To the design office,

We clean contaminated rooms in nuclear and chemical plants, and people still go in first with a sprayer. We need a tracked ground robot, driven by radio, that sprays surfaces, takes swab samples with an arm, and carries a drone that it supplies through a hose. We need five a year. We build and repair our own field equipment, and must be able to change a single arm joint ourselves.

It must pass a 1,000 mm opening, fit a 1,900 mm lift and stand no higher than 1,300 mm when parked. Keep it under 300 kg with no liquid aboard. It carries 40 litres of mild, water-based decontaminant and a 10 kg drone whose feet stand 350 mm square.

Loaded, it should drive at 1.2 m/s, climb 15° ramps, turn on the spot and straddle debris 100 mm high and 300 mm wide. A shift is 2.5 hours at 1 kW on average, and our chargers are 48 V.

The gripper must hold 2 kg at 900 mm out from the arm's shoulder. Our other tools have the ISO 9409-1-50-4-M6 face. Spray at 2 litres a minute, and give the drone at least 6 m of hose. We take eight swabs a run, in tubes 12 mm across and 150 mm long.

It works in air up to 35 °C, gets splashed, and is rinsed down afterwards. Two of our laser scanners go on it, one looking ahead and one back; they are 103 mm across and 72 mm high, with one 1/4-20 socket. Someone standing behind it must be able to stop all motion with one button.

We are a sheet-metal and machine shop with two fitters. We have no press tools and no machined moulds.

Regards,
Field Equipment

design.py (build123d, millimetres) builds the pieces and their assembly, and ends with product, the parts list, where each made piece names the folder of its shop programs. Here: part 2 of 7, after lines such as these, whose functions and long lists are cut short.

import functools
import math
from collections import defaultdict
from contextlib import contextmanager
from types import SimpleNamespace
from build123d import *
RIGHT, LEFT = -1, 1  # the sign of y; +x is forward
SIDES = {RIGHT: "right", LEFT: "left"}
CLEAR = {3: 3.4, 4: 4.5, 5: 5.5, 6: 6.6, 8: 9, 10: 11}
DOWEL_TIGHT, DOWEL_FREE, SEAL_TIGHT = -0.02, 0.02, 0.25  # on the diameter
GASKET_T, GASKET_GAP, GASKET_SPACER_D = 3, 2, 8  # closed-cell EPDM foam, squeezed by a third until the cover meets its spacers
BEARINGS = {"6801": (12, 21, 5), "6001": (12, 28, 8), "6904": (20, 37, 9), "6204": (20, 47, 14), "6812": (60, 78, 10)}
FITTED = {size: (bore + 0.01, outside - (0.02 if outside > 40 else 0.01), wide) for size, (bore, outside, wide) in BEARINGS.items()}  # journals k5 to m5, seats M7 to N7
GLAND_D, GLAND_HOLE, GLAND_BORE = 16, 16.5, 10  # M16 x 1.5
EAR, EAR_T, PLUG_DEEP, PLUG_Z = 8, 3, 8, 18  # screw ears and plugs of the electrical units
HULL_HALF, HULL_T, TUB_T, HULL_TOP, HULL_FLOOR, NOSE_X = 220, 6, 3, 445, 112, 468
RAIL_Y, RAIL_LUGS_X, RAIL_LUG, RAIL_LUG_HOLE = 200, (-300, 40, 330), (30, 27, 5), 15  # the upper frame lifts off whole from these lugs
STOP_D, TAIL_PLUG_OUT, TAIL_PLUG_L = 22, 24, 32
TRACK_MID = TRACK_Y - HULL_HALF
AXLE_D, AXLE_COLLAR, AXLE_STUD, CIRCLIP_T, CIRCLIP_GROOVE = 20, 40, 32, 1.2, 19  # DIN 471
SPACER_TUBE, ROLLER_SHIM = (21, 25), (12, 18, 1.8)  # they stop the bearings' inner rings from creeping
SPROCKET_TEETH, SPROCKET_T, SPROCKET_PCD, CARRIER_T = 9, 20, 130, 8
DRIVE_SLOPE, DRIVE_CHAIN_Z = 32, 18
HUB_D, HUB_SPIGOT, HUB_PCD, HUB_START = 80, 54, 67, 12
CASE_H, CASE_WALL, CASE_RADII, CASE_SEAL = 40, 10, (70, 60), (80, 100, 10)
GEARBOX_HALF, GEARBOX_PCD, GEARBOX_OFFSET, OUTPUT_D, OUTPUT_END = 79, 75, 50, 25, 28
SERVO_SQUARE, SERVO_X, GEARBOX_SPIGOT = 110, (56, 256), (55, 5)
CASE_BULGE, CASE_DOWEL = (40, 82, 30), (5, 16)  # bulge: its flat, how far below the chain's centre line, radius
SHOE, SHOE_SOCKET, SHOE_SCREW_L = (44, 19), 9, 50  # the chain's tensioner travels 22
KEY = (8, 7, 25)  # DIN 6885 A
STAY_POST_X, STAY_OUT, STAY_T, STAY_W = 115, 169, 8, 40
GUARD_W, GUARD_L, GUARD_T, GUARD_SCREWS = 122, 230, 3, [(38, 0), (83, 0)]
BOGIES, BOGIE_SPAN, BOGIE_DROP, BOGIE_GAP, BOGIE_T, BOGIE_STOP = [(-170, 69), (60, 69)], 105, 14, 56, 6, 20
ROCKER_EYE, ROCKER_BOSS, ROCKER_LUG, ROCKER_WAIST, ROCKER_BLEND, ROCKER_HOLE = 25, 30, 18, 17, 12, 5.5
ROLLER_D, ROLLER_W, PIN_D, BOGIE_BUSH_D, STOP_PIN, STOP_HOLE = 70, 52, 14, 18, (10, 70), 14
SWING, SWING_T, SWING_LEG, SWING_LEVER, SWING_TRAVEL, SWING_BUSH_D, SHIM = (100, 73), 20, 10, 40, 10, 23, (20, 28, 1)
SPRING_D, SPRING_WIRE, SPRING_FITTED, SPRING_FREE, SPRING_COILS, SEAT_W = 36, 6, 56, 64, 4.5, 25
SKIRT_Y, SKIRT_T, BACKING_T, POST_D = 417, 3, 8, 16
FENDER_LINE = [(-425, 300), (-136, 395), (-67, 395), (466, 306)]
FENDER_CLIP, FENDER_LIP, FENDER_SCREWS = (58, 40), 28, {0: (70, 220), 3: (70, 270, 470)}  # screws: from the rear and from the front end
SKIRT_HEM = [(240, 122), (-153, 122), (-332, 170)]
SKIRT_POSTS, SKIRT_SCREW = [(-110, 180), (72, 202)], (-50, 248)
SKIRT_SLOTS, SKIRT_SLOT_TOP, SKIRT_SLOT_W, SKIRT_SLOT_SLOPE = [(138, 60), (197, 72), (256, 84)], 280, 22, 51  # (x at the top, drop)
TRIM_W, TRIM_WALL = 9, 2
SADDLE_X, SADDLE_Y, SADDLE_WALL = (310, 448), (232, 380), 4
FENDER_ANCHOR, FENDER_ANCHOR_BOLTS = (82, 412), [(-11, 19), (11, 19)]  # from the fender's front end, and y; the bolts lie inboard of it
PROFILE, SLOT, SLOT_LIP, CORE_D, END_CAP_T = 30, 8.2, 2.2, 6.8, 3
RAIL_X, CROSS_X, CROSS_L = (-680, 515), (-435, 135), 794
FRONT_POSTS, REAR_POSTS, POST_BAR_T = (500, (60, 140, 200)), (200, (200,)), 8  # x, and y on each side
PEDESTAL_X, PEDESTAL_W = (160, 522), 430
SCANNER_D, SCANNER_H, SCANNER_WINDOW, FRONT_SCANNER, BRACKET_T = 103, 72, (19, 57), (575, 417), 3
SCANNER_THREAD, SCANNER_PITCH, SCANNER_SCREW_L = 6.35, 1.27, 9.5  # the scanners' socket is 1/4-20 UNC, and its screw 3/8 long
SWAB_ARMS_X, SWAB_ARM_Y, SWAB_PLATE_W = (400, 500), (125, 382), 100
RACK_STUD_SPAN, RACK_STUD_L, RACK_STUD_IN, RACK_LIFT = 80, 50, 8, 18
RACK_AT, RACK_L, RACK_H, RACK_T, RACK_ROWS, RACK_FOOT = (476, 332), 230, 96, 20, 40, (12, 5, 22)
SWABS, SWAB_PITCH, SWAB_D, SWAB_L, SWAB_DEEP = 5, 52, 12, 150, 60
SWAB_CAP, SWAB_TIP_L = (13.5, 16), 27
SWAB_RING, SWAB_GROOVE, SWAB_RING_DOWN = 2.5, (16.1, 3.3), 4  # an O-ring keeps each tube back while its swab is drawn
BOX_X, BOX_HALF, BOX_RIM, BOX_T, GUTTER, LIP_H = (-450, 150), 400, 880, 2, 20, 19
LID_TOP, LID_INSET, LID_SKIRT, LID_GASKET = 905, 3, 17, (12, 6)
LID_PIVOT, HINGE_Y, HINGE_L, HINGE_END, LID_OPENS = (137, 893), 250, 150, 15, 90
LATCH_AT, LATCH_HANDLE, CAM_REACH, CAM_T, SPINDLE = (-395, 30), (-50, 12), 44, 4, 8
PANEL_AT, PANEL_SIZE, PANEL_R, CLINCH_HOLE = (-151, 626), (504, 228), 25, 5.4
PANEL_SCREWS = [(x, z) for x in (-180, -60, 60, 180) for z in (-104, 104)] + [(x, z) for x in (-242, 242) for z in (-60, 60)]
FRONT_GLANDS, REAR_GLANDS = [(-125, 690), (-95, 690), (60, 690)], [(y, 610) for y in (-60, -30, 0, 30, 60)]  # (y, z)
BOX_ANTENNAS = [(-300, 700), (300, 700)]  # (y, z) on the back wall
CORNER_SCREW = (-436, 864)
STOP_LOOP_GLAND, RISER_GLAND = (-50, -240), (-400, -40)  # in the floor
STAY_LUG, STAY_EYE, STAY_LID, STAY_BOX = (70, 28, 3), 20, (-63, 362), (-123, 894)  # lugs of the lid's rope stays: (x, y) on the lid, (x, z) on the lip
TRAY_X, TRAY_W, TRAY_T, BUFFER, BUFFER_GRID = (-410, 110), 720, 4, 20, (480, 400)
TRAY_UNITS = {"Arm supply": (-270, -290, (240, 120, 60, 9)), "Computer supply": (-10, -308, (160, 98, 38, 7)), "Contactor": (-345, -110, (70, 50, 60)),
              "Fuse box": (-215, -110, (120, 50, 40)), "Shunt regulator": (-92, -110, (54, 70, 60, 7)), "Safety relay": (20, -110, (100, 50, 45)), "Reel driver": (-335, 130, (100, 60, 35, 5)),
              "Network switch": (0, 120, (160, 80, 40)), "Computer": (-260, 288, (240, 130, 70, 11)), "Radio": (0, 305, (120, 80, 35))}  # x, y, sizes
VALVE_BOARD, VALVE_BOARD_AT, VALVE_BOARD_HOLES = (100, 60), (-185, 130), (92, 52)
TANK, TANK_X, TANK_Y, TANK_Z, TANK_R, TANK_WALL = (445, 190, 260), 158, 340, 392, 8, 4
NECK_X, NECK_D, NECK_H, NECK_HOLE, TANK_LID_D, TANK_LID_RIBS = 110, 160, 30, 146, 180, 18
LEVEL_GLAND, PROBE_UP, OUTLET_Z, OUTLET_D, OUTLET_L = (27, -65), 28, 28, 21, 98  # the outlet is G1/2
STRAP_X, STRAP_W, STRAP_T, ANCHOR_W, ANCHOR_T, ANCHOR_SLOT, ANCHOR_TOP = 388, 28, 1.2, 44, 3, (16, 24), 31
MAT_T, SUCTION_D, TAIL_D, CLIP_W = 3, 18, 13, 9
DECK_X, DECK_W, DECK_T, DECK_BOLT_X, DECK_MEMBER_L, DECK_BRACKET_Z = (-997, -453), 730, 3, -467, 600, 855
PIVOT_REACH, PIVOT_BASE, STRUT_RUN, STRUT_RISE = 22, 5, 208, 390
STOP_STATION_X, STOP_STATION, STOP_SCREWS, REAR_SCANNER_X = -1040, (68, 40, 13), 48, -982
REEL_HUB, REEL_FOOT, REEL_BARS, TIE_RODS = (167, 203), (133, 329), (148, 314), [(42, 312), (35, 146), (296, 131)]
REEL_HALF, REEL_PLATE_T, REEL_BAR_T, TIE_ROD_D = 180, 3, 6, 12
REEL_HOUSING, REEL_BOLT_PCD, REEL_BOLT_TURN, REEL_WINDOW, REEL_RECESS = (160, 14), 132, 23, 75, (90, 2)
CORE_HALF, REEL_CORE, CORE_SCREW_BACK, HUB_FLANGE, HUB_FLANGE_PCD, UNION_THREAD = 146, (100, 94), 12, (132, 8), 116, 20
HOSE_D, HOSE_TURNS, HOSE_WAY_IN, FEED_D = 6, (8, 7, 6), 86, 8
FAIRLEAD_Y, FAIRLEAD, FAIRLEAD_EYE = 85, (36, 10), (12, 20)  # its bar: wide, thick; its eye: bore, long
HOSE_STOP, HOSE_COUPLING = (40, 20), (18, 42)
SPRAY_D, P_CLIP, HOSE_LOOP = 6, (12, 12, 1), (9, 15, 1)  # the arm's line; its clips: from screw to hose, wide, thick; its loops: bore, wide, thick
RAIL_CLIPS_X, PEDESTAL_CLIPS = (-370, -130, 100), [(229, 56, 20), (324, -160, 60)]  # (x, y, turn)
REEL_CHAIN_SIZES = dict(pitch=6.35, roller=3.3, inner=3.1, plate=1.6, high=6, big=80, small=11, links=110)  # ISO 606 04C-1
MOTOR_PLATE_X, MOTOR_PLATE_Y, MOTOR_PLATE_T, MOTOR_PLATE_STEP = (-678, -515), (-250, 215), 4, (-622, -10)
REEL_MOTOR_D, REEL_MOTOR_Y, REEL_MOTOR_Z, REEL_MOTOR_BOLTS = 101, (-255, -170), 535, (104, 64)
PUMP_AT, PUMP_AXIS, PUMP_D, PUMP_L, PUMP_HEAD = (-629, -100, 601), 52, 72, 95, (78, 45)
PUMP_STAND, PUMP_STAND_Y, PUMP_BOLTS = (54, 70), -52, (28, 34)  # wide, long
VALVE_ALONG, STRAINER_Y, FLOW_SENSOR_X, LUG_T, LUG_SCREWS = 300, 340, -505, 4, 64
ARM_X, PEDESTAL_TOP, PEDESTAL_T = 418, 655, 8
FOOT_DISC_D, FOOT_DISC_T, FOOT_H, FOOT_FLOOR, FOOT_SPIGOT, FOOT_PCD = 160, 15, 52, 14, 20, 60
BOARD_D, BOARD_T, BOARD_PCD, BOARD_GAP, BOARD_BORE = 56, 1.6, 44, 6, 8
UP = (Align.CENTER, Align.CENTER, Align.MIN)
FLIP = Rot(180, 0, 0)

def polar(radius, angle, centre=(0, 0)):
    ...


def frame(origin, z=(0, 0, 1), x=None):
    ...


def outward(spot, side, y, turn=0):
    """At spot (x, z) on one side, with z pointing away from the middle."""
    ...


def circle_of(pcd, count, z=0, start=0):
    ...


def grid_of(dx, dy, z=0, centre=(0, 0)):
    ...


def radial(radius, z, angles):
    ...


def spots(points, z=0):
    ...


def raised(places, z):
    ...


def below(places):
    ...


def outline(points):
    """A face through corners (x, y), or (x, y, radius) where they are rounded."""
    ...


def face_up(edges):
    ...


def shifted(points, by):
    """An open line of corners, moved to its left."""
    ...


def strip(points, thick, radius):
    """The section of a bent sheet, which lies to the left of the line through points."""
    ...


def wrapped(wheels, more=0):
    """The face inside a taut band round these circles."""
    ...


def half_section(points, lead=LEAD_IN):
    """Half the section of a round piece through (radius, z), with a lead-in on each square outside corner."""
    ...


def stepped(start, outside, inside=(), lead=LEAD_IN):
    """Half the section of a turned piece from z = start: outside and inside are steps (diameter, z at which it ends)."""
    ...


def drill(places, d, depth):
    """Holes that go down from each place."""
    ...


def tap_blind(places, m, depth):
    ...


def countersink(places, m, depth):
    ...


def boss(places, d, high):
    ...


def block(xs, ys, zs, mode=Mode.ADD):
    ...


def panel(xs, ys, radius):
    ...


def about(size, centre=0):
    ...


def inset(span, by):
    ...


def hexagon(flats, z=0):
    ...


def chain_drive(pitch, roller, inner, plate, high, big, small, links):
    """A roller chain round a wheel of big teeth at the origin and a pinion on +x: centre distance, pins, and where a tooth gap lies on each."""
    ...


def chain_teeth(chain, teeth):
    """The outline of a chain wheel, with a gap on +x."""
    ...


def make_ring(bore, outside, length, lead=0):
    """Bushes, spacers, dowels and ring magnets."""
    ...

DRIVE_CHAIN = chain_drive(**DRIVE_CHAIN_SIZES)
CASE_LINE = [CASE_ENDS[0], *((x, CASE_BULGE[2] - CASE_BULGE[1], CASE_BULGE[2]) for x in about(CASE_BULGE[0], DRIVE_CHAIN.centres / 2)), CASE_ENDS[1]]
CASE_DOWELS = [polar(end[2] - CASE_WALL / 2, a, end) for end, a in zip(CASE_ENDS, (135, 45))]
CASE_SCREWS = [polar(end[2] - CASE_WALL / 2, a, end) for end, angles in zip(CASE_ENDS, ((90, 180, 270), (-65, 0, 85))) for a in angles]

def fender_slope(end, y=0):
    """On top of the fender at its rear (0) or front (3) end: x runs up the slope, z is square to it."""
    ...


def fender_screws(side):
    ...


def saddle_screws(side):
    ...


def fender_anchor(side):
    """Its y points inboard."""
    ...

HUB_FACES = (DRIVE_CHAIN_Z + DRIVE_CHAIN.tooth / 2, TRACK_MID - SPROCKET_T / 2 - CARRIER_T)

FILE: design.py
def make_sprocket_hub():
    (_, seat, wide), end = FITTED["6204"], TRACK_MID + SPROCKET_T / 2
    with BuildPart() as hub:
        revolve(stepped(HUB_START, [(HUB_SPIGOT, HUB_FACES[0]), (HUB_D, HUB_FACES[1]), (HUB_SPIGOT, end)], [(seat, HUB_START + wide), (seat - 6, end - wide), (seat, end)]), Axis.Z)
        tap_blind(below(circle_of(HUB_PCD, 6, HUB_FACES[0])) + circle_of(HUB_PCD, 6, HUB_FACES[1]), 6, 12)
    return hub.part


def make_hub_spacer():
    return make_ring(*SPACER_TUBE, TRACK_MID + SPROCKET_T / 2 - HUB_START - 2 * BEARINGS["6204"][2])


def make_chain_wheel():
    with BuildPart() as wheel:
        extrude(Rot(0, 0, DRIVE_CHAIN.big_turn + DRIVE_SLOPE) * chain_teeth(DRIVE_CHAIN, DRIVE_CHAIN.big), DRIVE_CHAIN.tooth)
        Hole(HUB_SPIGOT / 2 + 0.05)
        drill(circle_of(HUB_PCD, 6, DRIVE_CHAIN.tooth), CLEAR[6], DRIVE_CHAIN.tooth)
    return wheel.part


def make_drive_pinion():
    with BuildPart() as pinion:
        extrude(Pos(0, 0, DRIVE_CHAIN_Z) * chain_teeth(DRIVE_CHAIN, DRIVE_CHAIN.small), DRIVE_CHAIN.tooth / 2, both=True)
        boss([Pos(0, 0, 2)], OUTPUT_D + 24, OUTPUT_END - 2)
        Hole(OUTPUT_D / 2)
        block((0, OUTPUT_D / 2 + 3.3), about(KEY[0]), (0, OUTPUT_END), Mode.SUBTRACT)
        drill(radial(OUTPUT_D / 2 + 12, 8, [180]), 6, 14)
    return pinion.part


def make_drive_key():
    with BuildPart() as key:
        with BuildSketch():
            SlotOverall(KEY[2], KEY[0])
        extrude(amount=KEY[1])
    return key.part


KEY_SEAT = radial(OUTPUT_D / 2 - 4, OUTPUT_END - 1 - KEY[2] / 2, [0])[0]


def make_chain_case():
    """The right one; its bulge holds the shoe that tensions the chain."""
    with BuildPart() as case:
        extrude(wrapped(CASE_LINE), CASE_H)
        extrude(wrapped(CASE_LINE, -CASE_WALL), CASE_H - CASE_WALL, mode=Mode.SUBTRACT)
        Hole(CASE_SEAL[1] / 2)
        drill(spots(CASE_SCREWS, CASE_H), CLEAR[5], CASE_H)
        drill(spots(CASE_DOWELS, CASE_H), CASE_DOWEL[0] + DOWEL_FREE, CASE_H)
        drill([Pos(STAY_POST_X, 0, CASE_H)], CLEAR[8], CASE_WALL)
        drill([shoe_screw(RIGHT, CASE_BULGE[1])], 8, CASE_WALL)
    return case.part


def make_chain_case_left():
    return mirror(make_chain_case(), Plane.XZ)


def shoe_screw(side, out):
    """On the screw that pushes the shoe, this far out from the chain's centre line."""
    return frame((DRIVE_CHAIN.centres / 2, side * out, (CASE_H - CASE_WALL) / 2), (0, side, 0))


SHOE_BACK = sum(DRIVE_CHAIN.radii) / 2 + DRIVE_CHAIN.high / 2 + SHOE[1]


def make_chain_shoe():
    """Slides between the hull's side and the case, on the tip of its screw."""
    (long, high), wide = SHOE, CASE_H - CASE_WALL - 0.4
    with BuildPart() as shoe:
        extrude(outline([(-long / 2, 0), (long / 2, 0), (long / 2, high - 4, 3), (0, high + 1.5, 50), (-long / 2, high - 4, 3)]), wide / 2, both=True)
        drill([frame((0, 0, 0), (0, -1, 0))], 8.2, SHOE_SOCKET)
    return shoe.part


GEARBOX_HOLES = circle_of(GEARBOX_PCD, 4, GEARBOX_HALF, 45) + below(circle_of(GEARBOX_PCD, 4, -GEARBOX_HALF, 45))


def make_track_gearmotor():
    """Right-angle gearbox about z, with a flange, a spigot and a shaft seal of its own on each side; the servo motor lies along +x."""
    along = frame((0, GEARBOX_OFFSET, 0), (1, 0, 0))
    with BuildPart() as unit:
        extrude(panel(about(104), (-52, GEARBOX_OFFSET + 40), 22), 46, both=True)
        Cylinder(GEARBOX_PCD / 2 + 10, 2 * GEARBOX_HALF)
        revolve(stepped(-GEARBOX_HALF - GEARBOX_SPIGOT[1], [(GEARBOX_SPIGOT[0] - 0.04, GEARBOX_HALF + GEARBOX_SPIGOT[1])]), Axis.Z)
        boss([along * Pos(0, 0, 40)], 70, SERVO_X[0] - 40)
        extrude(along * Pos(0, 0, SERVO_X[0]) * panel(about(SERVO_SQUARE), about(SERVO_SQUARE), 16), SERVO_X[1] - SERVO_X[0] - 45)
        boss([along * Pos(0, 0, SERVO_X[1] - 45)], 92, 45)  # brake and encoder
        Hole(OUTPUT_D / 2 + 0.05)
        drill(GEARBOX_HOLES, 8, 16)
    return unit.part


def make_track_gearmotor_shaft():
    with BuildPart() as shaft:
        revolve(stepped(-HULL_T - 2 * GEARBOX_HALF, [(OUTPUT_D, OUTPUT_END)]), Axis.Z)
        add(KEY_SEAT * make_drive_key(), mode=Mode.SUBTRACT)
    return shaft.part


def make_stay_post():
    length = STAY_OUT - CASE_H
    with BuildPart() as post:
        revolve(stepped(0, [(AXLE_D, length)]), Axis.Z)
        tap_blind([FLIP, Pos(0, 0, length)], 8, 16)
    return post.part


def make_axle_stay():
    with BuildPart() as stay:
        extrude(wrapped([(0, 0, STAY_W / 2), (STAY_POST_X, 0, STAY_W / 2)]), STAY_T)
        countersink(spots([(0, 0), (STAY_POST_X, 0)], STAY_T), 8, STAY_T)
        drill(spots(GUARD_SCREWS, STAY_T), 6, STAY_T)
    return stay.part


def make_sprocket_guard():
    half = GUARD_W / 2
    with BuildPart() as guard:
        extrude(outline([(-half, -half, half), (GUARD_L, -half, 5), (GUARD_L, half, 5), (-half, half, half)]), GUARD_T)
        drill(spots(GUARD_SCREWS, GUARD_T), CLEAR[6], GUARD_T)
    return guard.part


# ---------------------------------------------------------------- suspension

BOGIE_AXLES = [(-BOGIE_SPAN / 2, -BOGIE_DROP), (BOGIE_SPAN / 2, -BOGIE_DROP)]
SEAT_X = SWING_LEG + SPRING_FITTED
BOGIE_ROCK = round(math.degrees((STOP_HOLE - STOP_PIN[0]) / 2 / BOGIE_STOP), 1)


def make_swing_arm():
    """A bell crank about the origin: the bogie hangs on the long leg, the spring presses the short one."""
    tip, knee = (-SWING[0], -SWING[1]), (-SWING[0], BOGIE_STOP - SWING[1])
    with BuildPart() as arm:
        with BuildSketch():
            add(wrapped([(0, 0, 14), (*knee, 10)]))
            add(wrapped([(*knee, 14), (*tip, 14)]))
            Circle(19)
            add(panel(about(2 * SWING_LEG), (0, SWING_LEVER + SPRING_D / 2 + 2), 2))
            add(panel((0, SWING_LEG + 8), about(10, SWING_LEVER), 0.5))  # spigot for the spring
        extrude(amount=SWING_T)
        drill([Pos(0, 0, SWING_T)], SWING_BUSH_D, SWING_T)
        drill([Pos(*tip, SWING_T)], BOGIE_BUSH_D, SWING_T)
        drill([Pos(*knee, SWING_T)], STOP_HOLE, SWING_T)  # the stop pin's play in it limits the bogie's rocking
    return arm.part


def make_spring_seat():
    """Lies flat on the hull's side: one prong seats the spring, the other stops the arm's droop."""
    back, reach = -SWING_LEG - 15, TRACK_MID + SPRING_D / 2 + 2
    with BuildPart() as seat:
        extrude(outline([(back, 0), (SEAT_X + SEAT_W, 0), (SEAT_X + SEAT_W, reach, 3), (SEAT_X, reach, 1), (SEAT_X, 45, 12), (-SWING_LEG, 45, 12),
                         (-SWING_LEG, reach - 10, 1), (back, reach - 10, 3)]), SWING_T / 2, both=True)
        drill([frame((SEAT_X + SEAT_W, TRACK_MID, 0), (1, 0, 0))], 10, SEAT_W)
    return seat.part


def make_suspension_spring():
    return make_ring(SPRING_D - 2 * SPRING_WIRE, SPRING_D, SPRING_FITTED)


def make_bogie_plate():
    """A slim rocker, waisted between its boss and the rollers' eyes."""
    with BuildPart() as plate:
        with BuildSketch(mode=Mode.PRIVATE) as side:
            Circle(ROCKER_BOSS / 2)
            add(wrapped([(0, 0, ROCKER_LUG / 2), (0, BOGIE_STOP, ROCKER_LUG / 2)]))
            for axle in BOGIE_AXLES:
                add(wrapped([(0, -BOGIE_DROP / 3, ROCKER_WAIST / 2), (*axle, ROCKER_WAIST / 2)]))
            with Locations(*BOGIE_AXLES):
                Circle(ROCKER_EYE / 2)
        extrude(face_up(side.face().outer_wire().offset_2d(ROCKER_BLEND).offset_2d(-ROCKER_BLEND).edges()), BOGIE_T)
        drill(spots(BOGIE_AXLES + [(0, 0)], BOGIE_T), CLEAR[6], BOGIE_T)
        drill(grid_of(BOGIE_SPAN / 2, 0, BOGIE_T, (0, -2 * BOGIE_DROP / 3)), ROCKER_HOLE, BOGIE_T)
        drill([Pos(0, BOGIE_STOP, BOGIE_T)], STOP_PIN[0] + DOWEL_TIGHT, BOGIE_T)
    return plate.part


def make_bogie_bush():
    with BuildPart() as bush:
        revolve(stepped(-9, [(BOGIE_BUSH_D + 0.06, 0), (24, (BOGIE_GAP - SWING_T) / 2 - 0.2)], [(PIN_D, (BOGIE_GAP - SWING_T) / 2 - 0.2)]), Axis.Z)
    return bush.part


def make_bogie_pin():
    with BuildPart() as pin:
        revolve(stepped(0, [(PIN_D - 0.1, BOGIE_GAP)]), Axis.Z)  # the bushes close in by 0.05 as they are pressed
        tap_blind([FLIP, Pos(0, 0, BOGIE_GAP)], 6, 12)
    return pin.part


def make_roller():
    _, seat, wide = FITTED["6001"]
    with BuildPart() as roller:
        revolve(stepped(0, [(ROLLER_D - 16, 1.5), (ROLLER_D, ROLLER_W - 1.5), (ROLLER_D - 16, ROLLER_W)], [(seat, wide), (seat - 4, ROLLER_W - wide), (seat, ROLLER_W)]), Axis.Z)
    return roller.part


def make_roller_axle():
    d, journal = FITTED["6001"][0], (BOGIE_GAP - ROLLER_W) / 2 + BEARINGS["6001"][2]
    with BuildPart() as axle:
        revolve(stepped(0, [(d, journal), (15, BOGIE_GAP - journal), (d, BOGIE_GAP)]), Axis.Z)
        tap_blind([FLIP, Pos(0, 0, BOGIE_GAP)], 6, 12)
    return axle.part


# ---------------------------------------------------------------- skirts and fenders

SKIRT_ENDS = [(p.X, p.Z) for p in ((fender_slope(end) * Pos(FENDER_CLIP[0], 0, 0)).position for end in (0, 3))]
FENDER_IN = HULL_HALF + 2 * SKIRT_T


def make_skirt():
    with BuildPart() as skirt:
        with BuildSketch():
            add(outline([SKIRT_ENDS[0], *FENDER_LINE[1:3], SKIRT_ENDS[1], *((x, z, 25) for x, z in SKIRT_HEM)]))
            for x, drop in SKIRT_SLOTS:
                back, (rear, front) = drop / math.tan(math.radians(SKIRT_SLOT_SLOPE)), about(SKIRT_SLOT_W, x)
                add(outline([(rear, SKIRT_SLOT_TOP, 2), (front, SKIRT_SLOT_TOP, 2), (front - back, SKIRT_SLOT_TOP - drop, 2), (rear - back, SKIRT_SLOT_TOP - drop, 2)]), mode=Mode.SUBTRACT)
        extrude(amount=SKIRT_T)
        drill(spots(SKIRT_POSTS + [SKIRT_SCREW], SKIRT_T), CLEAR[8], SKIRT_T)
    return skirt.part


def make_fender_left():
    with BuildPart() as fender:
        extrude(Plane.XZ.offset(-SKIRT_Y) * strip(FENDER_LINE[::-1], SKIRT_T, SKIRT_T), SKIRT_Y - FENDER_IN)
        for end, run in FENDER_SCREWS.items():
            slope, out = fender_slope(end), -1 if end else 1
            lip = strip([(out * HULL_HALF, FENDER_LIP), (out * HULL_HALF, -SKIRT_T), (out * (FENDER_IN + 5), -SKIRT_T)][::out], SKIRT_T, SKIRT_T)
            extrude(slope * (Plane.YZ.offset(run[0] - 30) * lip), run[-1] - run[0] + 60)
            extrude(slope * outline([(0, out * SKIRT_Y), (FENDER_CLIP[0], out * SKIRT_Y), (0, out * (SKIRT_Y - FENDER_CLIP[1]))]), -SKIRT_T, mode=Mode.SUBTRACT)
        drill(fender_screws(LEFT), CLEAR[6], SKIRT_T)
        drill(saddle_screws(LEFT) + [fender_anchor(LEFT) * p for p in spots(FENDER_ANCHOR_BOLTS)], CLEAR[5], SKIRT_T)
    return fender.part


def make_fender_right():
    return mirror(make_fender_left(), Plane.XZ)


def make_skirt_post():
    length = SKIRT_Y - BACKING_T - HULL_HALF
    with BuildPart() as post:
        revolve(stepped(-4, [(12, 0), (POST_D, length)]), Axis.Z)
        tap_blind([Pos(0, 0, length)], 8, 16)
    return post.part


def make_skirt_backing():
    with BuildPart() as plate:
        extrude(wrapped([(*p, 16) for p in SKIRT_POSTS + [SKIRT_SCREW]]), BACKING_T)
        drill(spots(SKIRT_POSTS, BACKING_T), CLEAR[8], BACKING_T)
        drill(spots([SKIRT_SCREW], BACKING_T), 8, BACKING_T)
    return plate.part


def make_trim(edge, radius):
    """Edge trim on a sheet that lies to the left of the line, from z = 0 up."""
    grip = TRIM_W - TRIM_WALL
    with BuildPart() as trim:
        extrude(Pos(0, 0, -TRIM_WALL) * strip(shifted(edge, -TRIM_WALL), TRIM_W, radius - grip), SKIRT_T + 2 * TRIM_WALL)
        extrude(strip(shifted(edge, -0.8), grip + 1.3, radius - grip - 0.5), SKIRT_T, mode=Mode.SUBTRACT)
    return trim.part


def make_skirt_trim():
    rear, front = (Vector(*end) + (Vector(*hem) - Vector(*end)).normalized() * 12 for end, hem in zip(SKIRT_ENDS, SKIRT_HEM[::-2]))
    return make_trim([(rear.X, rear.Y), *SKIRT_HEM[::-1], (front.X, front.Y)], 25)


def make_fender_trim():
    return make_trim([(0.86 * FENDER_CLIP[0], SKIRT_Y - 0.14 * FENDER_CLIP[1]), (0, SKIRT_Y - FENDER_CLIP[1]), (0, FENDER_IN)], 7.6)


# ---------------------------------------------------------------- frame

HALF = PROFILE / 2
RAIL_Z, RAIL_TOP, BOX_FLOOR = HULL_TOP + HALF, HULL_TOP + PROFILE, HULL_TOP + 2 * PROFILE
POST_FOOT, POST_TOP = RAIL_TOP + POST_BAR_T, PEDESTAL_TOP - PEDESTAL_T
SLOT_SIDE = [(SLOT / 2, HALF), (SLOT / 2, HALF - SLOT_LIP), (8.25, HALF - SLOT_LIP), (8.25, 10), (4.25, 6)]
PROFILE_FACE = [(HALF - 1, HALF)] + SLOT_SIDE + [(-x, y) for x, y in SLOT_SIDE[::-1]] + [(1 - HALF, HALF)]
PROFILE_LINE = [(x * c - y * s, x * s + y * c) for c, s in ((1, 0), (0, 1), (-1, 0), (0, -1)) for x, y in PROFILE_FACE]


def make_profile(length, tapped=(), cross=(), m=8):
    """Along z from 0; the core is tapped M8 at these ends, and clearance holes for m run along x."""
    with BuildPart() as bar:
        extrude(outline(PROFILE_LINE), length)
        Hole(CORE_D / 2)
        for end in tapped:
            drill([Pos(0, 0, length) if end else FLIP], 8, 20)
        for z in cross:
            drill(radial(HALF, z, [0]), CLEAR[m], PROFILE)
    return bar.part


def make_rail():
    return make_profile(RAIL_X[1] - RAIL_X[0], [0], [FRONT_POSTS[0] - RAIL_X[0]])


def make_cross_member():
    return make_profile(CROSS_L, [], about(2 * RAIL_Y, CROSS_L / 2), 6)


def make_front_member():
    return make_profile(2 * RAIL_Y - PROFILE, [0, 1])


def make_deck_member():
    return make_profile(DECK_MEMBER_L, [], about(2 * RAIL_Y, DECK_MEMBER_L / 2))


def make_strut():
    return make_profile(math.hypot(STRUT_RUN, STRUT_RISE) - 2 * PIVOT_REACH, [0, 1])


def make_post():
    return make_profile(POST_TOP - POST_FOOT, [0, 1])


def make_swab_arm():
    return make_profile(SWAB_ARM_Y[1] - SWAB_ARM_Y[0], [], [y - SWAB_ARM_Y[0] for y in FRONT_POSTS[1][1:]])


def make_slot_nut():
    side = [(3.9, 1.6), (3.9, 0), (8, 0), (8, -2.7), (6.5, -4.2)]
    with BuildPart() as nut:
        extrude(Plane.YZ * outline(side + [(-y, z) for y, z in side[::-1]]), 3.9, both=True)
        Hole(3)
    return nut.part


def make_end_cap():
    with BuildPart() as cap:
        extrude(panel(about(PROFILE), about(PROFILE), 2), END_CAP_T)
        boss([FLIP], CORE_D + 0.1, 8)
    return cap.part


def posts(row):
    return [(row[0], s * y) for y in row[1] for s in SIDES]


def post_bar_screws(row):
    return [(row[0] - PROFILE, s * RAIL_Y) for s in SIDES]


def make_post_bar(row):
    with BuildPart() as bar:
        extrude(panel((row[0] - 3 * HALF, row[0] + HALF), about(PEDESTAL_W), 3), POST_BAR_T)
        countersink(below(spots(posts(row))), 8, POST_BAR_T)
        drill(spots(post_bar_screws(row), POST_BAR_T), CLEAR[6], POST_BAR_T)
    return bar.part


SWAB_ARM_BOLTS = [(x, y) for x in SWAB_ARMS_X for y in FRONT_POSTS[1][1:]]
PEDESTAL_CLIP_SEATS = [Pos(x, y) * Rot(0, 0, turn) for x, y, turn in PEDESTAL_CLIPS]
RAIL_CLIP_SEATS = [outward((x, RAIL_Z), LEFT, RAIL_Y + HALF, 90) for x in RAIL_CLIPS_X]


def make_pedestal_plate():
    with BuildPart() as plate:
        extrude(panel(PEDESTAL_X, about(PEDESTAL_W), 8), PEDESTAL_T)
        drill(spots(posts(FRONT_POSTS) + posts(REAR_POSTS) + SWAB_ARM_BOLTS[:2], PEDESTAL_T), CLEAR[8], PEDESTAL_T)
        drill([Pos(ARM_X, 0) * p for p in circle_of(FOOT_PCD, 4, PEDESTAL_T, 45)], CLEAR[6], PEDESTAL_T)
        drill(raised(PEDESTAL_CLIP_SEATS, PEDESTAL_T), 6, PEDESTAL_T)
    return plate.part


SCANNER_SEATS = [frame((RAIL_X[1], s * 35, RAIL_Z), (1, 0, 0)) for s in SIDES]


def make_scanner_bracket():
    (x, z), wide = FRONT_SCANNER, SCANNER_D + 12
    with BuildPart() as bracket:
        extrude(Plane.XZ * strip([(RAIL_X[1], RAIL_TOP), (RAIL_X[1], z - BRACKET_T), (x, z - BRACKET_T)], BRACKET_T, BRACKET_T), wide / 2, both=True)
        extrude(Pos(0, 0, z) * outline([(x, -wide / 2), (x + wide / 2, -wide / 2, 40), (x + wide / 2, wide / 2, 40), (x, wide / 2)]), -BRACKET_T)
        drill(raised(SCANNER_SEATS, BRACKET_T) + [Pos(x, 0, z)], CLEAR[6], BRACKET_T)
    return bracket.part


def make_scanner_body():
    with BuildPart() as body:
        revolve(stepped(0, [(SCANNER_D, SCANNER_WINDOW[0]), (SCANNER_D - 12, SCANNER_WINDOW[1]), (SCANNER_D, SCANNER_H)], lead=1), Axis.Z)
        boss(radial(SCANNER_D / 2 - 2, 9, [90]), 12, 14)  # cable outlet
        drill([FLIP], SCANNER_THREAD, 9)
    return body.part

def make_scanner_window():
    with BuildPart() as window:
        revolve(stepped(SCANNER_WINDOW[0], [(SCANNER_D - 2, SCANNER_WINDOW[1])], [(SCANNER_D - 8, SCANNER_WINDOW[1])], 0), Axis.Z)
    return window.part


# ---------------------------------------------------------------- swab rack

SWAB_BORES = [((k - (SWABS - 1) / 2) * SWAB_PITCH, RACK_ROWS / 2) for k in range(SWABS)]
RACK_FACE = (RACK_ROWS + RACK_T) / 2
RACK_BOLTS = [frame((x + SWAB_PITCH / 2, RACK_FACE, RACK_H - 26), (0, 1, 0)) for x, _ in SWAB_BORES[:-1]]
RACK_SCREWS = [(x, RACK_FACE + RACK_FOOT[0] / 2) for x, _ in SWAB_BORES[::SWABS - 1]]
RACK_STUDS = [(x, y) for x in SWAB_ARMS_X for y in about(RACK_STUD_SPAN, RACK_AT[1])]


def make_swab_plate():
    with BuildPart() as plate:
        extrude(panel((-RACK_L / 2, RACK_L / 2 + 10), about(SWAB_PLATE_W), 4), BRACKET_T)
        drill([Pos(x - RACK_AT[0], y - RACK_AT[1], BRACKET_T) for x, y in RACK_STUDS], CLEAR[6], BRACKET_T)
        drill([Pos(x, s * y, BRACKET_T) for x, y in RACK_SCREWS for s in SIDES], CLEAR[5], BRACKET_T)
    return plate.part


def make_swab_rack():
    with BuildPart() as rack:
        extrude(panel(about(RACK_L), (RACK_FACE - RACK_T, RACK_FACE), 2), RACK_H)
        for x, _ in RACK_SCREWS:
            extrude(panel(about(RACK_FOOT[2], x), (RACK_FACE - RACK_T, RACK_FACE + RACK_FOOT[0]), 2), RACK_FOOT[1])
        for bolt in RACK_BOLTS:
            block(about(SWAB_PITCH - RACK_T, bolt.position.X), (0, RACK_FACE - 4), (RACK_FOOT[1], RACK_H - 4), Mode.SUBTRACT)
        boss(below(RACK_BOLTS), 14, RACK_FACE)
        drill(RACK_BOLTS, CLEAR[6], RACK_FACE)
        drill(spots(SWAB_BORES, RACK_H), SWAB_D + 0.6, SWAB_DEEP)
        drill(spots(SWAB_BORES, RACK_H - SWAB_RING_DOWN + SWAB_GROOVE[1] / 2), *SWAB_GROOVE)
        drill(spots(SWAB_BORES, RACK_H), 6, RACK_H)  # drains
        drill(spots(RACK_SCREWS, RACK_FOOT[1]), CLEAR[5], RACK_FOOT[1])
    return rack.part


def make_swab_tube():
    with BuildPart() as tube:
        revolve(stepped(0, [(SWAB_D, SWAB_L)]), Axis.Z)
        drill([Pos(0, 0, SWAB_L)], SWAB_D - 2, SWAB_L - 1)
    return tube.part


def make_swab():
    top = SWAB_L + SWAB_CAP[1]
    with BuildPart() as swab:
        revolve(stepped(12, [(5, 28), (2.5, SWAB_L - 10), (SWAB_D - 2, SWAB_L), (SWAB_CAP[0], top), (SWAB_D - 2, top + 3)]), Axis.Z)
    return swab.part


def make_swab_tip():
    """The clear handle above the cap, by which the gripper draws the swab."""
    start = SWAB_L + SWAB_CAP[1]
    with BuildPart() as tip:
        revolve(stepped(start, [(SWAB_CAP[0], start + SWAB_TIP_L)], [(SWAB_D - 2, start + SWAB_TIP_L - 2), (0, start + SWAB_TIP_L)]), Axis.Z)
    return tip.part


# ---------------------------------------------------------------- equipment box

PANEL_FRAME = outward(PANEL_AT, RIGHT, BOX_HALF)
BUFFERS = grid_of(*BUFFER_GRID, 0, (sum(TRAY_X) / 2, 0))
BOX_SCREWS = [(x, s * RAIL_Y) for x in CROSS_X for s in SIDES]
LID_X, LID_Y = inset(BOX_X, LID_INSET), inset(about(2 * BOX_HALF), LID_INSET)
DECK_BRACKET_BOLTS = [frame((BOX_X[0], y, DECK_BRACKET_Z), (-1, 0, 0)) for y in (-150, 0, 150)]
ANTENNA_SEATS = [frame((BOX_X[0], y, z), (-1, 0, 0)) for y, z in BOX_ANTENNAS]
CORNER_SEAT = outward(CORNER_SCREW, RIGHT, BOX_HALF)
HINGE_SCREWS = below(grid_of(0, HINGE_L - HINGE_END, BOX_RIM - LID_PIVOT[1]))
LID_PIVOTS = [Pos(LID_PIVOT[0], s * HINGE_Y, LID_PIVOT[1]) for s in SIDES]
GUTTER_SCREWS = [pivot * p for pivot in LID_PIVOTS for p in raised(HINGE_SCREWS, BOX_T)]
TRAY_TOP = BOX_FLOOR + BOX_T + BUFFER + TRAY_T


def wall_glands(end):
    return [frame((BOX_X[end], y, z), (2 * end - 1, 0, 0)) for y, z in (REAR_GLANDS, FRONT_GLANDS)[end]]


def panel_opening():
    return panel(*(about(size - 40) for size in PANEL_SIZE), 10)


def make_box_shell():
    """Floor and both side walls, each with a gutter and a sealing lip."""
    wall = [(BOX_HALF, BOX_FLOOR), (BOX_HALF, BOX_RIM), (BOX_HALF - GUTTER, BOX_RIM), (BOX_HALF - GUTTER, BOX_RIM + LIP_H)]
    with BuildPart() as shell:
        extrude(Plane.YZ.offset(BOX_X[0]) * strip([(-y, z) for y, z in wall[::-1]] + wall, BOX_T, BOX_T), BOX_X[1] - BOX_X[0])
        for x in BOX_X:
            block(about(2 * (GUTTER - BOX_T), x), about(2 * (BOX_HALF - 2 * BOX_T)), (BOX_RIM - 5, LID_TOP), Mode.SUBTRACT)  # the end wall's gutter fills this
        extrude(PANEL_FRAME * panel_opening(), -BOX_T, mode=Mode.SUBTRACT)
        drill([PANEL_FRAME * p for p in spots(PANEL_SCREWS)], CLINCH_HOLE, BOX_T)
        drill([CORNER_SEAT], CLEAR[5], BOX_T)
        drill(raised(spots(BOX_SCREWS) + BUFFERS, BOX_FLOOR + BOX_T), CLEAR[6], BOX_T)
        drill(spots([RISER_GLAND, STOP_LOOP_GLAND], BOX_FLOOR + BOX_T), GLAND_HOLE, BOX_T)
    return shell.part


def make_box_end(end):
    """The back (0) or front (1) wall."""
    x, out, half = BOX_X[end], 2 * end - 1, BOX_HALF - BOX_T
    line = [(x, BOX_RIM - 10), (x, BOX_RIM), (x - out * GUTTER, BOX_RIM), (x - out * GUTTER, BOX_RIM + LIP_H)]
    corners = [(-half, BOX_FLOOR + BOX_T, BOX_T), (half, BOX_FLOOR + BOX_T, BOX_T), (half, BOX_RIM - 2 * BOX_T), (-half, BOX_RIM - 2 * BOX_T)]
    with BuildPart() as wall:
        extrude(Plane.YZ.offset(x) * outline(corners), -out * BOX_T)
        extrude(Plane.XZ * strip(line[::out], BOX_T, BOX_T), half - BOX_T, both=True)
        for s in SIDES:  # the gutter runs on into the corners, and the lip butts against the shell's
            block((x - out * (GUTTER - BOX_T), x - out * 2 * GUTTER), (s * (half - GUTTER), s * half), (BOX_RIM - 5, LID_TOP), Mode.SUBTRACT)
        drill(wall_glands(end), GLAND_HOLE, BOX_T)
        if end:
            drill(GUTTER_SCREWS, CLEAR[4], BOX_T)
        else:
            drill(DECK_BRACKET_BOLTS, CLEAR[6], BOX_T)
            drill(ANTENNA_SEATS, STOP_D + 0.4, BOX_T)
    return wall.part


def make_lid():
    xs, ys = inset(LID_X, 2 * BOX_T), inset(LID_Y, 2 * BOX_T)
    across_x, across_y = (strip([(b, LID_TOP - LID_SKIRT), (b, LID_TOP), (a, LID_TOP), (a, LID_TOP - LID_SKIRT)], BOX_T, BOX_T) for a, b in (LID_X, LID_Y))
    with BuildPart() as lid:
        extrude(Plane.XZ * across_x, ys[1], both=True)
        extrude(Plane.YZ.offset(xs[0]) * across_y, xs[1] - xs[0])
        for screw in GUTTER_SCREWS:
            block((xs[1], BOX_X[1]), about(HINGE_END + 3, screw.position.Y), (BOX_RIM, LID_TOP), Mode.SUBTRACT)
        drill([Pos(*LATCH_AT, LID_TOP)], STOP_D + 0.4, BOX_T)
    return lid.part


def make_lid_gasket():
    wide, thick = LID_GASKET
    with BuildPart() as gasket:
        for by, mode in zip(about(wide, GUTTER + BOX_T / 2), (Mode.ADD, Mode.SUBTRACT)):
            extrude(panel(inset(BOX_X, by), inset(about(2 * BOX_HALF), by), 4), thick, mode=mode)
    return gasket.part


def make_hinge_base():
    """About the lid's pivot; the open lid comes to lie on its toe."""
    foot, toe = BOX_RIM - LID_PIVOT[1], LID_PIVOT[0] - LID_X[1] + 2 * BOX_T
    with BuildPart() as base:
        extrude(Plane.XZ * outline([(-4.5, foot), (12, foot), (12, toe), (8, toe), (8, foot + 3), (4.5, foot + 3), (4.5, 4.5, 4.5), (-4.5, 4.5, 4.5)]), HINGE_L / 2, both=True)
        block((-5, 12), about(HINGE_L - 2 * HINGE_END), (foot + 1.2, 5), Mode.SUBTRACT)
        Cylinder(2.5, HINGE_L, rotation=(90, 0, 0))
        drill(HINGE_SCREWS, 4, 8)
    return base.part


def make_hinge_leaf():
    top = LID_TOP - BOX_T - LID_PIVOT[1]
    with BuildPart() as leaf:
        extrude(Plane.XZ * outline([(-4.5, -4.5, 4.5), (4.5, -4.5, 4.5), (4.5, top), (-1.5, top), (-1.5, 4.5), (-4.5, 2)]), HINGE_L / 2 - HINGE_END - 0.1, both=True)
        Cylinder(2.53, HINGE_L, rotation=(90, 0, 0), mode=Mode.SUBTRACT)
    return leaf.part


def make_stay_lug():
    wide, high, thick = STAY_LUG
    with BuildPart() as lug:
        extrude(wrapped([(0, -STAY_EYE, high - STAY_EYE), (wide / 2 - 2, -2, 2), (2 - wide / 2, -2, 2)]), thick)
        drill([Pos(0, -STAY_EYE, thick)], CLEAR[5], thick)
    return lug.part


CAM_TOP = BOX_RIM - BOX_T - LID_TOP


def make_latch_housing():
    with BuildPart() as housing:
        revolve(stepped(-18, [(STOP_D, 0), (28, 4)], [(14.1, 4)]), Axis.Z)
    return housing.part


def make_latch_handle():
    with BuildPart() as handle:
        revolve(stepped(CAM_TOP, [(17, -18.1), (14, 4.1), (20, 9)]), Axis.Z)
        extrude(Plane.XZ * panel(LATCH_HANDLE, (8, 22), 4), 9, both=True)
        block(about(SPINDLE), about(SPINDLE), (CAM_TOP - CAM_T + 0.3, CAM_TOP))
        drill([Pos(0, 0, CAM_TOP - CAM_T) * FLIP], 5, 12)
    return handle.part


def make_latch_cam():
    with BuildPart() as cam:
        extrude(panel((-CAM_REACH, 10), about(20), 8), CAM_T)
        extrude(panel(about(SPINDLE + 0.2), about(SPINDLE + 0.2), 0.3), CAM_T, mode=Mode.SUBTRACT)
        for s in SIDES:  # ramps draw the lid down onto its gasket
            extrude(Plane.YZ.offset(-CAM_REACH) * outline([(s * 2, CAM_T), (s * 10, CAM_T), (s * 10, 1)]), CAM_REACH / 3, mode=Mode.SUBTRACT)
    return cam.part


def make_access_panel():
    with BuildPart() as cover:
        extrude(panel(*(about(size) for size in PANEL_SIZE), PANEL_R), BOX_T)
        drill(spots(PANEL_SCREWS, BOX_T), CLEAR[4], BOX_T)
    return cover.part


def make_panel_gasket():
    with BuildPart() as gasket:
        extrude(panel(*(about(size) for size in PANEL_SIZE), PANEL_R), GASKET_T)
        extrude(panel_opening(), GASKET_T, mode=Mode.SUBTRACT)
        drill(spots(PANEL_SCREWS, GASKET_T), GASKET_SPACER_D + 0.2, GASKET_T)
    return gasket.part


def make_clinch_nut():
    with BuildPart() as nut:
        revolve(stepped(-0.9, [(CLINCH_HOLE, 0), (7.9, 2)], [(4, 2)], 0), Axis.Z)
    return nut.part


def tray_place(unit):
    """Each unit turns its plug toward the middle."""
    x, y, _ = TRAY_UNITS[unit]
    return Pos(x, y, TRAY_TOP) * Rot(0, 0, 180 * (y > 0))


UNIT_SCREWS = [tray_place(unit) * p for unit, (_, _, sizes) in TRAY_UNITS.items() for p in grid_of(sizes[0] + 2 * EAR, 0)]
VALVE_BOARD_SCREWS = grid_of(*VALVE_BOARD_HOLES, TRAY_TOP, VALVE_BOARD_AT)


def make_tray():
    with BuildPart() as tray:
        extrude(Pos(0, 0, TRAY_TOP) * panel(TRAY_X, about(TRAY_W), 10), -TRAY_T)
        extrude(Pos(0, 0, TRAY_TOP) * panel(about(50, RISER_GLAND[0]), about(44, RISER_GLAND[1]), 10), -TRAY_T, mode=Mode.SUBTRACT)
        drill(raised(BUFFERS, TRAY_TOP), CLEAR[6], TRAY_T)
        drill(spots([STOP_LOOP_GLAND], TRAY_TOP), 18, TRAY_T)
        drill(UNIT_SCREWS, 4, TRAY_T)
        drill(VALVE_BOARD_SCREWS, 3, TRAY_T)
    return tray.part


def make_buffer():
    with BuildPart() as buffer:
        revolve(stepped(0, [(BUFFER + 5, BUFFER)]), Axis.Z)
        drill([FLIP, Pos(0, 0, BUFFER)], 6, 7)
    return buffer.part


def make_valve_board():
    with BuildPart() as board:
        Box(*VALVE_BOARD, BOARD_T, align=UP)
        drill(grid_of(*VALVE_BOARD_HOLES, BOARD_T), 3.2, BOARD_T)
    return board.part


# ---------------------------------------------------------------- tanks

OUTLET = frame((0, 0, OUTLET_Z), (-1, 0, 0), (0, 0, 1))


def tank_body(wall=0):
    with BuildPart(mode=Mode.PRIVATE) as body:
        block(inset((0, TANK[0]), wall), inset(about(TANK[1]), wall), inset((0, TANK[2]), wall))
        fillet(body.edges(), TANK_R - wall)
    return body.part


def make_tank():
    with BuildPart() as tank:
        add(tank_body())
        add(tank_body(TANK_WALL), mode=Mode.SUBTRACT)
        drill([Pos(NECK_X, 0, TANK[2])], NECK_HOLE, 2 * TANK_WALL)
        drill([Pos(*LEVEL_GLAND, TANK[2])], GLAND_HOLE, 2 * TANK_WALL)
        drill([OUTLET], OUTLET_D + 0.5, 2 * TANK_WALL)
    return tank.part


def make_neck_ring():
    with BuildPart() as ring:
        revolve(stepped(-TANK_WALL, [(NECK_HOLE - 0.5, 0), (NECK_D + 5, 4), (NECK_D, NECK_H)], [(NECK_HOLE - 8, NECK_H)]), Axis.Z)
    return ring.part


BREATHER = Pos(22, 0, NECK_H + 12)


def make_tank_lid(gland=False):
    r = TANK_LID_D / 2 - 4
    with BuildPart() as lid:
        revolve(half_section([(NECK_D / 2, 6), (r + 2, 6), (r + 2, 9), (r, 9), (r, NECK_H + 4), (70, NECK_H + 6), (70, NECK_H + 12), (0, NECK_H + 14),
                              (0, NECK_H + 11), (67, NECK_H + 9), (67, NECK_H), (NECK_D / 2, NECK_H)], 0), Axis.Z)
        with Locations((0, 0, 6)), PolarLocations(r, TANK_LID_RIBS):
            Box(8, 5, NECK_H - 4, align=UP)
        if gland:
            extrude(BREATHER * hexagon(19), 14)
            boss([BREATHER], 14, 21)
            drill(raised([BREATHER], 21), SPRAY_D, 30)
        else:
            Hole(1)  # vent
    return lid.part


def make_tank_valve():
    with BuildPart() as valve:
        revolve(stepped(-14, [(OUTLET_D, 0), (32, 3), (24, 12), (30, 38), (20, 72), (TAIL_D, OUTLET_L)]), Axis.Z)
        for z, flats in ((38, 25), (58, 22)):
            extrude(hexagon(flats, z), 12)
        boss(radial(12, 25, [0]), 11, 14)
        block((24, 34), about(8), about(38, 25))  # wing handle
        Hole(5)
    return valve.part


def make_tank_saddle():
    """About the middle of its width."""
    slope, ys, top = fender_slope(3), about(SADDLE_Y[1] - SADDLE_Y[0]), Pos(0, 0, TANK_Z - MAT_T)
    with BuildPart() as saddle:
        extrude(top * panel(SADDLE_X, ys, 6), -100)
        split(bisect_by=Plane(slope), keep=Keep.TOP)
        for room in ((ys[0] + SADDLE_WALL, -SADDLE_WALL / 2), (SADDLE_WALL / 2, ys[1] - SADDLE_WALL)):
            pocket = extrude(top * panel(inset(SADDLE_X, SADDLE_WALL), room, 4), -100, mode=Mode.PRIVATE)
            add(pocket.solid().split(Plane(slope).offset(SADDLE_WALL), Keep.TOP), mode=Mode.SUBTRACT)
        drill(raised(saddle_screws(0), SADDLE_WALL), CLEAR[5], SADDLE_WALL)
        drill([slope * frame((0, y, SADDLE_WALL + 3), (-1, 0, 0)) for y in (-20, 20)], 5.5, 30)  # drains
    return saddle.part


def make_saddle_mat():
    """Keeps the tank from sliding; the holes let a key reach the saddle's bolts."""
    top = Plane.XY.offset(TANK_Z)
    with BuildPart() as mat:
        extrude(panel(SADDLE_X, about(SADDLE_Y[1] - SADDLE_Y[0]), 6), MAT_T)
        drill(spots([tuple(Axis(bolt).intersect(top))[:2] for bolt in saddle_screws(0)], MAT_T), 12, MAT_T)
    return mat.part


def anchor_slot():
    return panel(about(STRAP_W + 3), ANCHOR_SLOT, 1)


def make_strap_anchor():
    with BuildPart() as anchor:
        extrude(panel(about(ANCHOR_W), (-9, ANCHOR_TOP), 4), ANCHOR_T)
        extrude(anchor_slot(), ANCHOR_T, mode=Mode.SUBTRACT)
        Hole(CLEAR[6] / 2)
    return anchor.part


def make_fender_anchor():
    with BuildPart() as anchor:
        extrude(Plane.YZ * strip([(0, ANCHOR_TOP), (0, 0), (FENDER_ANCHOR_BOLTS[0][1] + 9, 0)], ANCHOR_T, ANCHOR_T), ANCHOR_W / 2, both=True)
        extrude(Plane.XZ * anchor_slot(), -ANCHOR_T, mode=Mode.SUBTRACT)
        drill(spots(FENDER_ANCHOR_BOLTS, ANCHOR_T), CLEAR[5], ANCHOR_T)
    return anchor.part


def make_strap():
    """Over the left tank, with a sewn loop round each anchor; the outer one is longer, as its anchor leans with the fender."""
    (inner, outer), top, bar = about(TANK[1], TANK_Y), TANK_Z + TANK[2], ANCHOR_TOP - ANCHOR_SLOT[1]
    leaning = (fender_anchor(LEFT) * Pos(0, ANCHOR_T / 2, ANCHOR_TOP)).position
    eyes = [(RAIL_Y + HALF + ANCHOR_T / 2, RAIL_Z + ANCHOR_TOP, bar), (leaning.Y, leaning.Z + 2.8, bar + 5)]
    corners = [(outer - TANK_R, TANK_Z + TANK_R, TANK_R), (outer - TANK_R, top - TANK_R, TANK_R), (inner + TANK_R, top - TANK_R, TANK_R)]
    loop = [(y, z + STRAP_T / 2, 0.1) for y, z, _ in eyes] + corners
    with BuildPart() as strap:
        with BuildSketch(Plane.YZ):
            add(wrapped(loop, STRAP_T))
            add(wrapped(loop), mode=Mode.SUBTRACT)
            add(outline([loop[0][:2], (eyes[0][0] - 9, eyes[0][1]), (eyes[1][0], eyes[1][1] - 9), loop[1][:2]]), mode=Mode.SUBTRACT)
            for y, z, eye in eyes:
                add(panel(about(ANCHOR_T + 2 * STRAP_T, y), (z - eye - STRAP_T, z + 2 * STRAP_T), STRAP_T))
                with Locations((y, z - eye / 2)):
                    Rectangle(ANCHOR_T, eye, mode=Mode.SUBTRACT)
        extrude(amount=STRAP_W / 2, both=True)
    return strap.part


def make_hose_clip():
    with BuildPart() as clip:
        Cylinder(SUCTION_D / 2 + 0.7, CLIP_W, align=UP)
        block((-SUCTION_D / 2 - 7, -SUCTION_D / 2), about(16), (0, CLIP_W))  # the worm's housing
        Hole(SUCTION_D / 2)
    return clip.part


def make_cam_buckle():
    with BuildPart() as buckle:
        extrude(panel(about(STRAP_W + 6), about(40), 4), 9)
        extrude(panel(about(STRAP_W + 6), about(40), 4), -STRAP_T)
        block(about(STRAP_W), about(40), (-STRAP_T, 0), Mode.SUBTRACT)
        block(about(STRAP_W - 2), (8, 16), (0, 9), Mode.SUBTRACT)
        block(about(STRAP_W - 6), (-18, 4), (9, 12))
    return buckle.part


# ---------------------------------------------------------------- drone deck

LOW_PIVOT = (RAIL_X[0] - PIVOT_REACH, RAIL_Z)
HIGH_PIVOT = (LOW_PIVOT[0] - STRUT_RUN, RAIL_Z + STRUT_RISE)
STRUT_LEAN = math.degrees(math.atan2(STRUT_RUN, STRUT_RISE))
DECK_LOW = LID_TOP - DECK_T
TAIL_SCREWS = [(HIGH_PIVOT[0], s * 40) for s in SIDES]


def make_pivot_half(outside):
    """Turns about z; its foot lies on +x."""
    foot = radial(PIVOT_REACH - PIVOT_BASE, 0, [0])
    with BuildPart() as half:
        extrude(outline([(PIVOT_REACH, -13), (PIVOT_REACH, 13), (-13, 13, 13), (-13, -13, 13)]), outside / 2, both=True)
        block((-HALF, PIVOT_REACH), about(PROFILE), about(outside - 5), Mode.SUBTRACT)
        block((PIVOT_REACH - PIVOT_BASE, PIVOT_REACH), about(PROFILE), about(PROFILE))
        Hole(CLEAR[8] / 2)
        countersink(below(foot), 8, PIVOT_BASE)
    return half.part


def make_deck():
    with BuildPart() as deck:
        extrude(panel(DECK_X, about(DECK_W), 8), DECK_T)
        drill(grid_of(0, 2 * RAIL_Y, DECK_T, (HIGH_PIVOT[0], 0)), CLEAR[8], DECK_T)
        drill(grid_of(0, 2 * RAIL_Y, DECK_T, (DECK_BOLT_X, 0)), CLEAR[6], DECK_T)
    return deck.part


def make_deck_bracket():
    with BuildPart() as bracket:
        extrude(Plane.XZ * strip([(BOX_X[0], DECK_BRACKET_Z - 13), (BOX_X[0], DECK_LOW), (DECK_BOLT_X - 18, DECK_LOW)], BRACKET_T, BRACKET_T), DECK_MEMBER_L / 2, both=True)
        drill(raised(DECK_BRACKET_BOLTS, BRACKET_T) + grid_of(0, 2 * RAIL_Y, DECK_LOW, (DECK_BOLT_X, 0)), CLEAR[6], BRACKET_T)
    return bracket.part


def make_tail_plate():
    with BuildPart() as plate:
        extrude(panel((STOP_STATION_X - STOP_STATION[0] / 2, HIGH_PIVOT[0] + HALF), about(110), 6), LUG_T)
        drill(spots(TAIL_SCREWS + [(REAR_SCANNER_X, 0)], LUG_T), CLEAR[6], LUG_T)
        drill(grid_of(0, STOP_SCREWS, LUG_T, (STOP_STATION_X, 0)), CLEAR[4], LUG_T)
    return plate.part


def make_stop_station_base():
    with BuildPart() as base:
        extrude(panel(about(STOP_STATION[0]), about(STOP_STATION[0]), 5), STOP_STATION[1])
        boss(radial(STOP_STATION[0] / 2, 14, [90]), 16, 16)  # cable gland
        drill(below(grid_of(0, STOP_SCREWS)), 4, 10)
    return base.part


def make_stop_station_cover():
    with BuildPart() as cover:
        extrude(Pos(0, 0, STOP_STATION[1]) * panel(about(STOP_STATION[0]), about(STOP_STATION[0]), 5), STOP_STATION[2])
        fillet(cover.faces().sort_by(Axis.Z)[-1].edges(), 3)
    return cover.part


def make_stop_station_button():
    z = STOP_STATION[1] + STOP_STATION[2]
    with BuildPart() as button:
        revolve(stepped(z, [(26, z + 14), (32, z + 26), (40, z + 37)], lead=2), Axis.Z)
    return button.part


# ---------------------------------------------------------------- hose reel and pump

STRUT_PLANE = outward(LOW_PIVOT, RIGHT, 0, STRUT_LEAN)
REEL_AT = tuple((STRUT_PLANE * Pos(*REEL_HUB)).position)[::2]
REEL_CHAIN = chain_drive(**REEL_CHAIN_SIZES)
REEL_CHAIN_SLOPE = math.degrees(math.asin((REEL_MOTOR_Z - REEL_AT[1]) / REEL_CHAIN.centres))
REEL_MOTOR_AT = polar(REEL_CHAIN.centres, REEL_CHAIN_SLOPE, REEL_AT)
REEL_CHAIN_Y = CORE_HALF + HUB_FLANGE[1] + REEL_CHAIN.tooth / 2
REEL_OUT = REEL_HALF + REEL_PLATE_T + REEL_HOUSING[1]
MOTOR_PLATE_TOP = RAIL_TOP + MOTOR_PLATE_T
MOTOR_PLATE_SCREWS = [(x, s * RAIL_Y) for s, end in zip(SIDES, (MOTOR_PLATE_X[1], MOTOR_PLATE_STEP[0])) for x in inset((MOTOR_PLATE_X[0], end), 8)]
REEL_MOTOR_FEET = grid_of(*REEL_MOTOR_BOLTS, MOTOR_PLATE_TOP, (REEL_MOTOR_AT[0], -RAIL_Y))
PUMP_STAND_H = PUMP_AT[2] - PUMP_AXIS - MOTOR_PLATE_TOP
STAND_FEET = grid_of(*PUMP_BOLTS, MOTOR_PLATE_TOP, (PUMP_AT[0], PUMP_STAND_Y))
PUMP_FEET = raised(STAND_FEET, PUMP_STAND_H)
CORE_SCREWS = radial(REEL_CORE[0] / 2, CORE_HALF - CORE_SCREW_BACK, (0, 120, 240))
LAYER_RADII = [(REEL_CORE[0] + HOSE_D) / 2 + k * HOSE_D * math.sin(math.radians(60)) for k in range(len(HOSE_TURNS))]
FAIRLEAD_AT = STRUT_PLANE * frame((HALF, 0, -FAIRLEAD_Y), (-1, 0, 0))
EYE = Pos(REEL_HUB[1] + round(LAYER_RADII[-1]), 0)
HOSE_STOP_AT = FAIRLEAD_AT * EYE * Pos(0, 0, FAIRLEAD_EYE[1])


def make_reel_bar():
    with BuildPart() as bar:
        extrude(panel(about(PROFILE), about(2 * RAIL_Y + PROFILE), 2), REEL_BAR_T)
        drill(grid_of(0, 2 * RAIL_Y, REEL_BAR_T), CLEAR[6], REEL_BAR_T)
        drill([Pos(0, -FAIRLEAD_Y, REEL_BAR_T)], 6, REEL_BAR_T)
    return bar.part


def make_fairlead():
    """Spans the reel's two bars; its flared eye leads the hose onto the drum beside the large cheek"""
    (wide, thick), (bore, long) = FAIRLEAD, FAIRLEAD_EYE
    with BuildPart() as lead:
        extrude(panel(inset(REEL_BARS, -HALF), about(wide), 6), thick)
        boss([EYE], wide + 8, long)
        revolve(EYE * Location(Plane.XZ) * outline([(0, 0), (bore + 2, 0), (bore / 2, long / 2, 9), (bore + 2, long), (0, long)]), Axis(EYE), mode=Mode.SUBTRACT)
        drill([Pos(v, 0, thick) for v in REEL_BARS], CLEAR[6], thick)
    return lead.part


def make_hose_stop():
    with BuildPart() as stop:
        revolve(stepped(0, [(HOSE_STOP[0], HOSE_STOP[1])], lead=3), Axis.Z)
        Hole(HOSE_D / 2)
    return stop.part


def make_hose_coupling():
    """Shut until the drone's or a hand lance's plug is in it."""
    d, long = HOSE_COUPLING
    with BuildPart() as coupling:
        revolve(stepped(0, [(HOSE_D + 5, 10), (d - 4, long - 18), (d, long)], [(HOSE_D, 12), (4, long - 14), (8, long)]), Axis.Z)
        extrude(hexagon(d - 3, 14) - Pos(0, 0, 14) * Face(Wire.make_circle(HOSE_D)), 6)
    return coupling.part


def make_reel_plate_right():
    foot, t = HALF + REEL_BAR_T, REEL_PLATE_T
    with BuildPart() as plate:
        extrude(wrapped([(foot + 12, REEL_FOOT[0] + 4, 4), (*TIE_RODS[2], 12), (*REEL_HUB, REEL_HOUSING[0] / 2 + 2), (foot + 12, REEL_FOOT[1] - 4, 4)]), t)
        extrude(Plane.XZ.offset(-REEL_FOOT[1]) * strip([(foot, RAIL_Y + HALF - REEL_HALF), (foot, 0), (foot + 12, 0)], t, t), REEL_FOOT[1] - REEL_FOOT[0])
        drill([Pos(*REEL_HUB, t)], REEL_WINDOW, t)
        drill(spots(TIE_RODS, t) + [Pos(*REEL_HUB) * p for p in circle_of(REEL_BOLT_PCD, 4, t, REEL_BOLT_TURN - STRUT_LEAN)], CLEAR[6], t)
        drill([frame((foot + t, v, RAIL_Y - REEL_HALF), (1, 0, 0)) for v in REEL_BARS], CLEAR[6], t)
    return plate.part


def make_reel_plate_left():
    return mirror(make_reel_plate_right(), Plane.XY)


def make_tie_rod():
    with BuildPart() as rod:
        Cylinder(TIE_ROD_D / 2, 2 * REEL_HALF, align=UP)
        tap_blind([FLIP, Pos(0, 0, 2 * REEL_HALF)], 6, 15)
    return rod.part
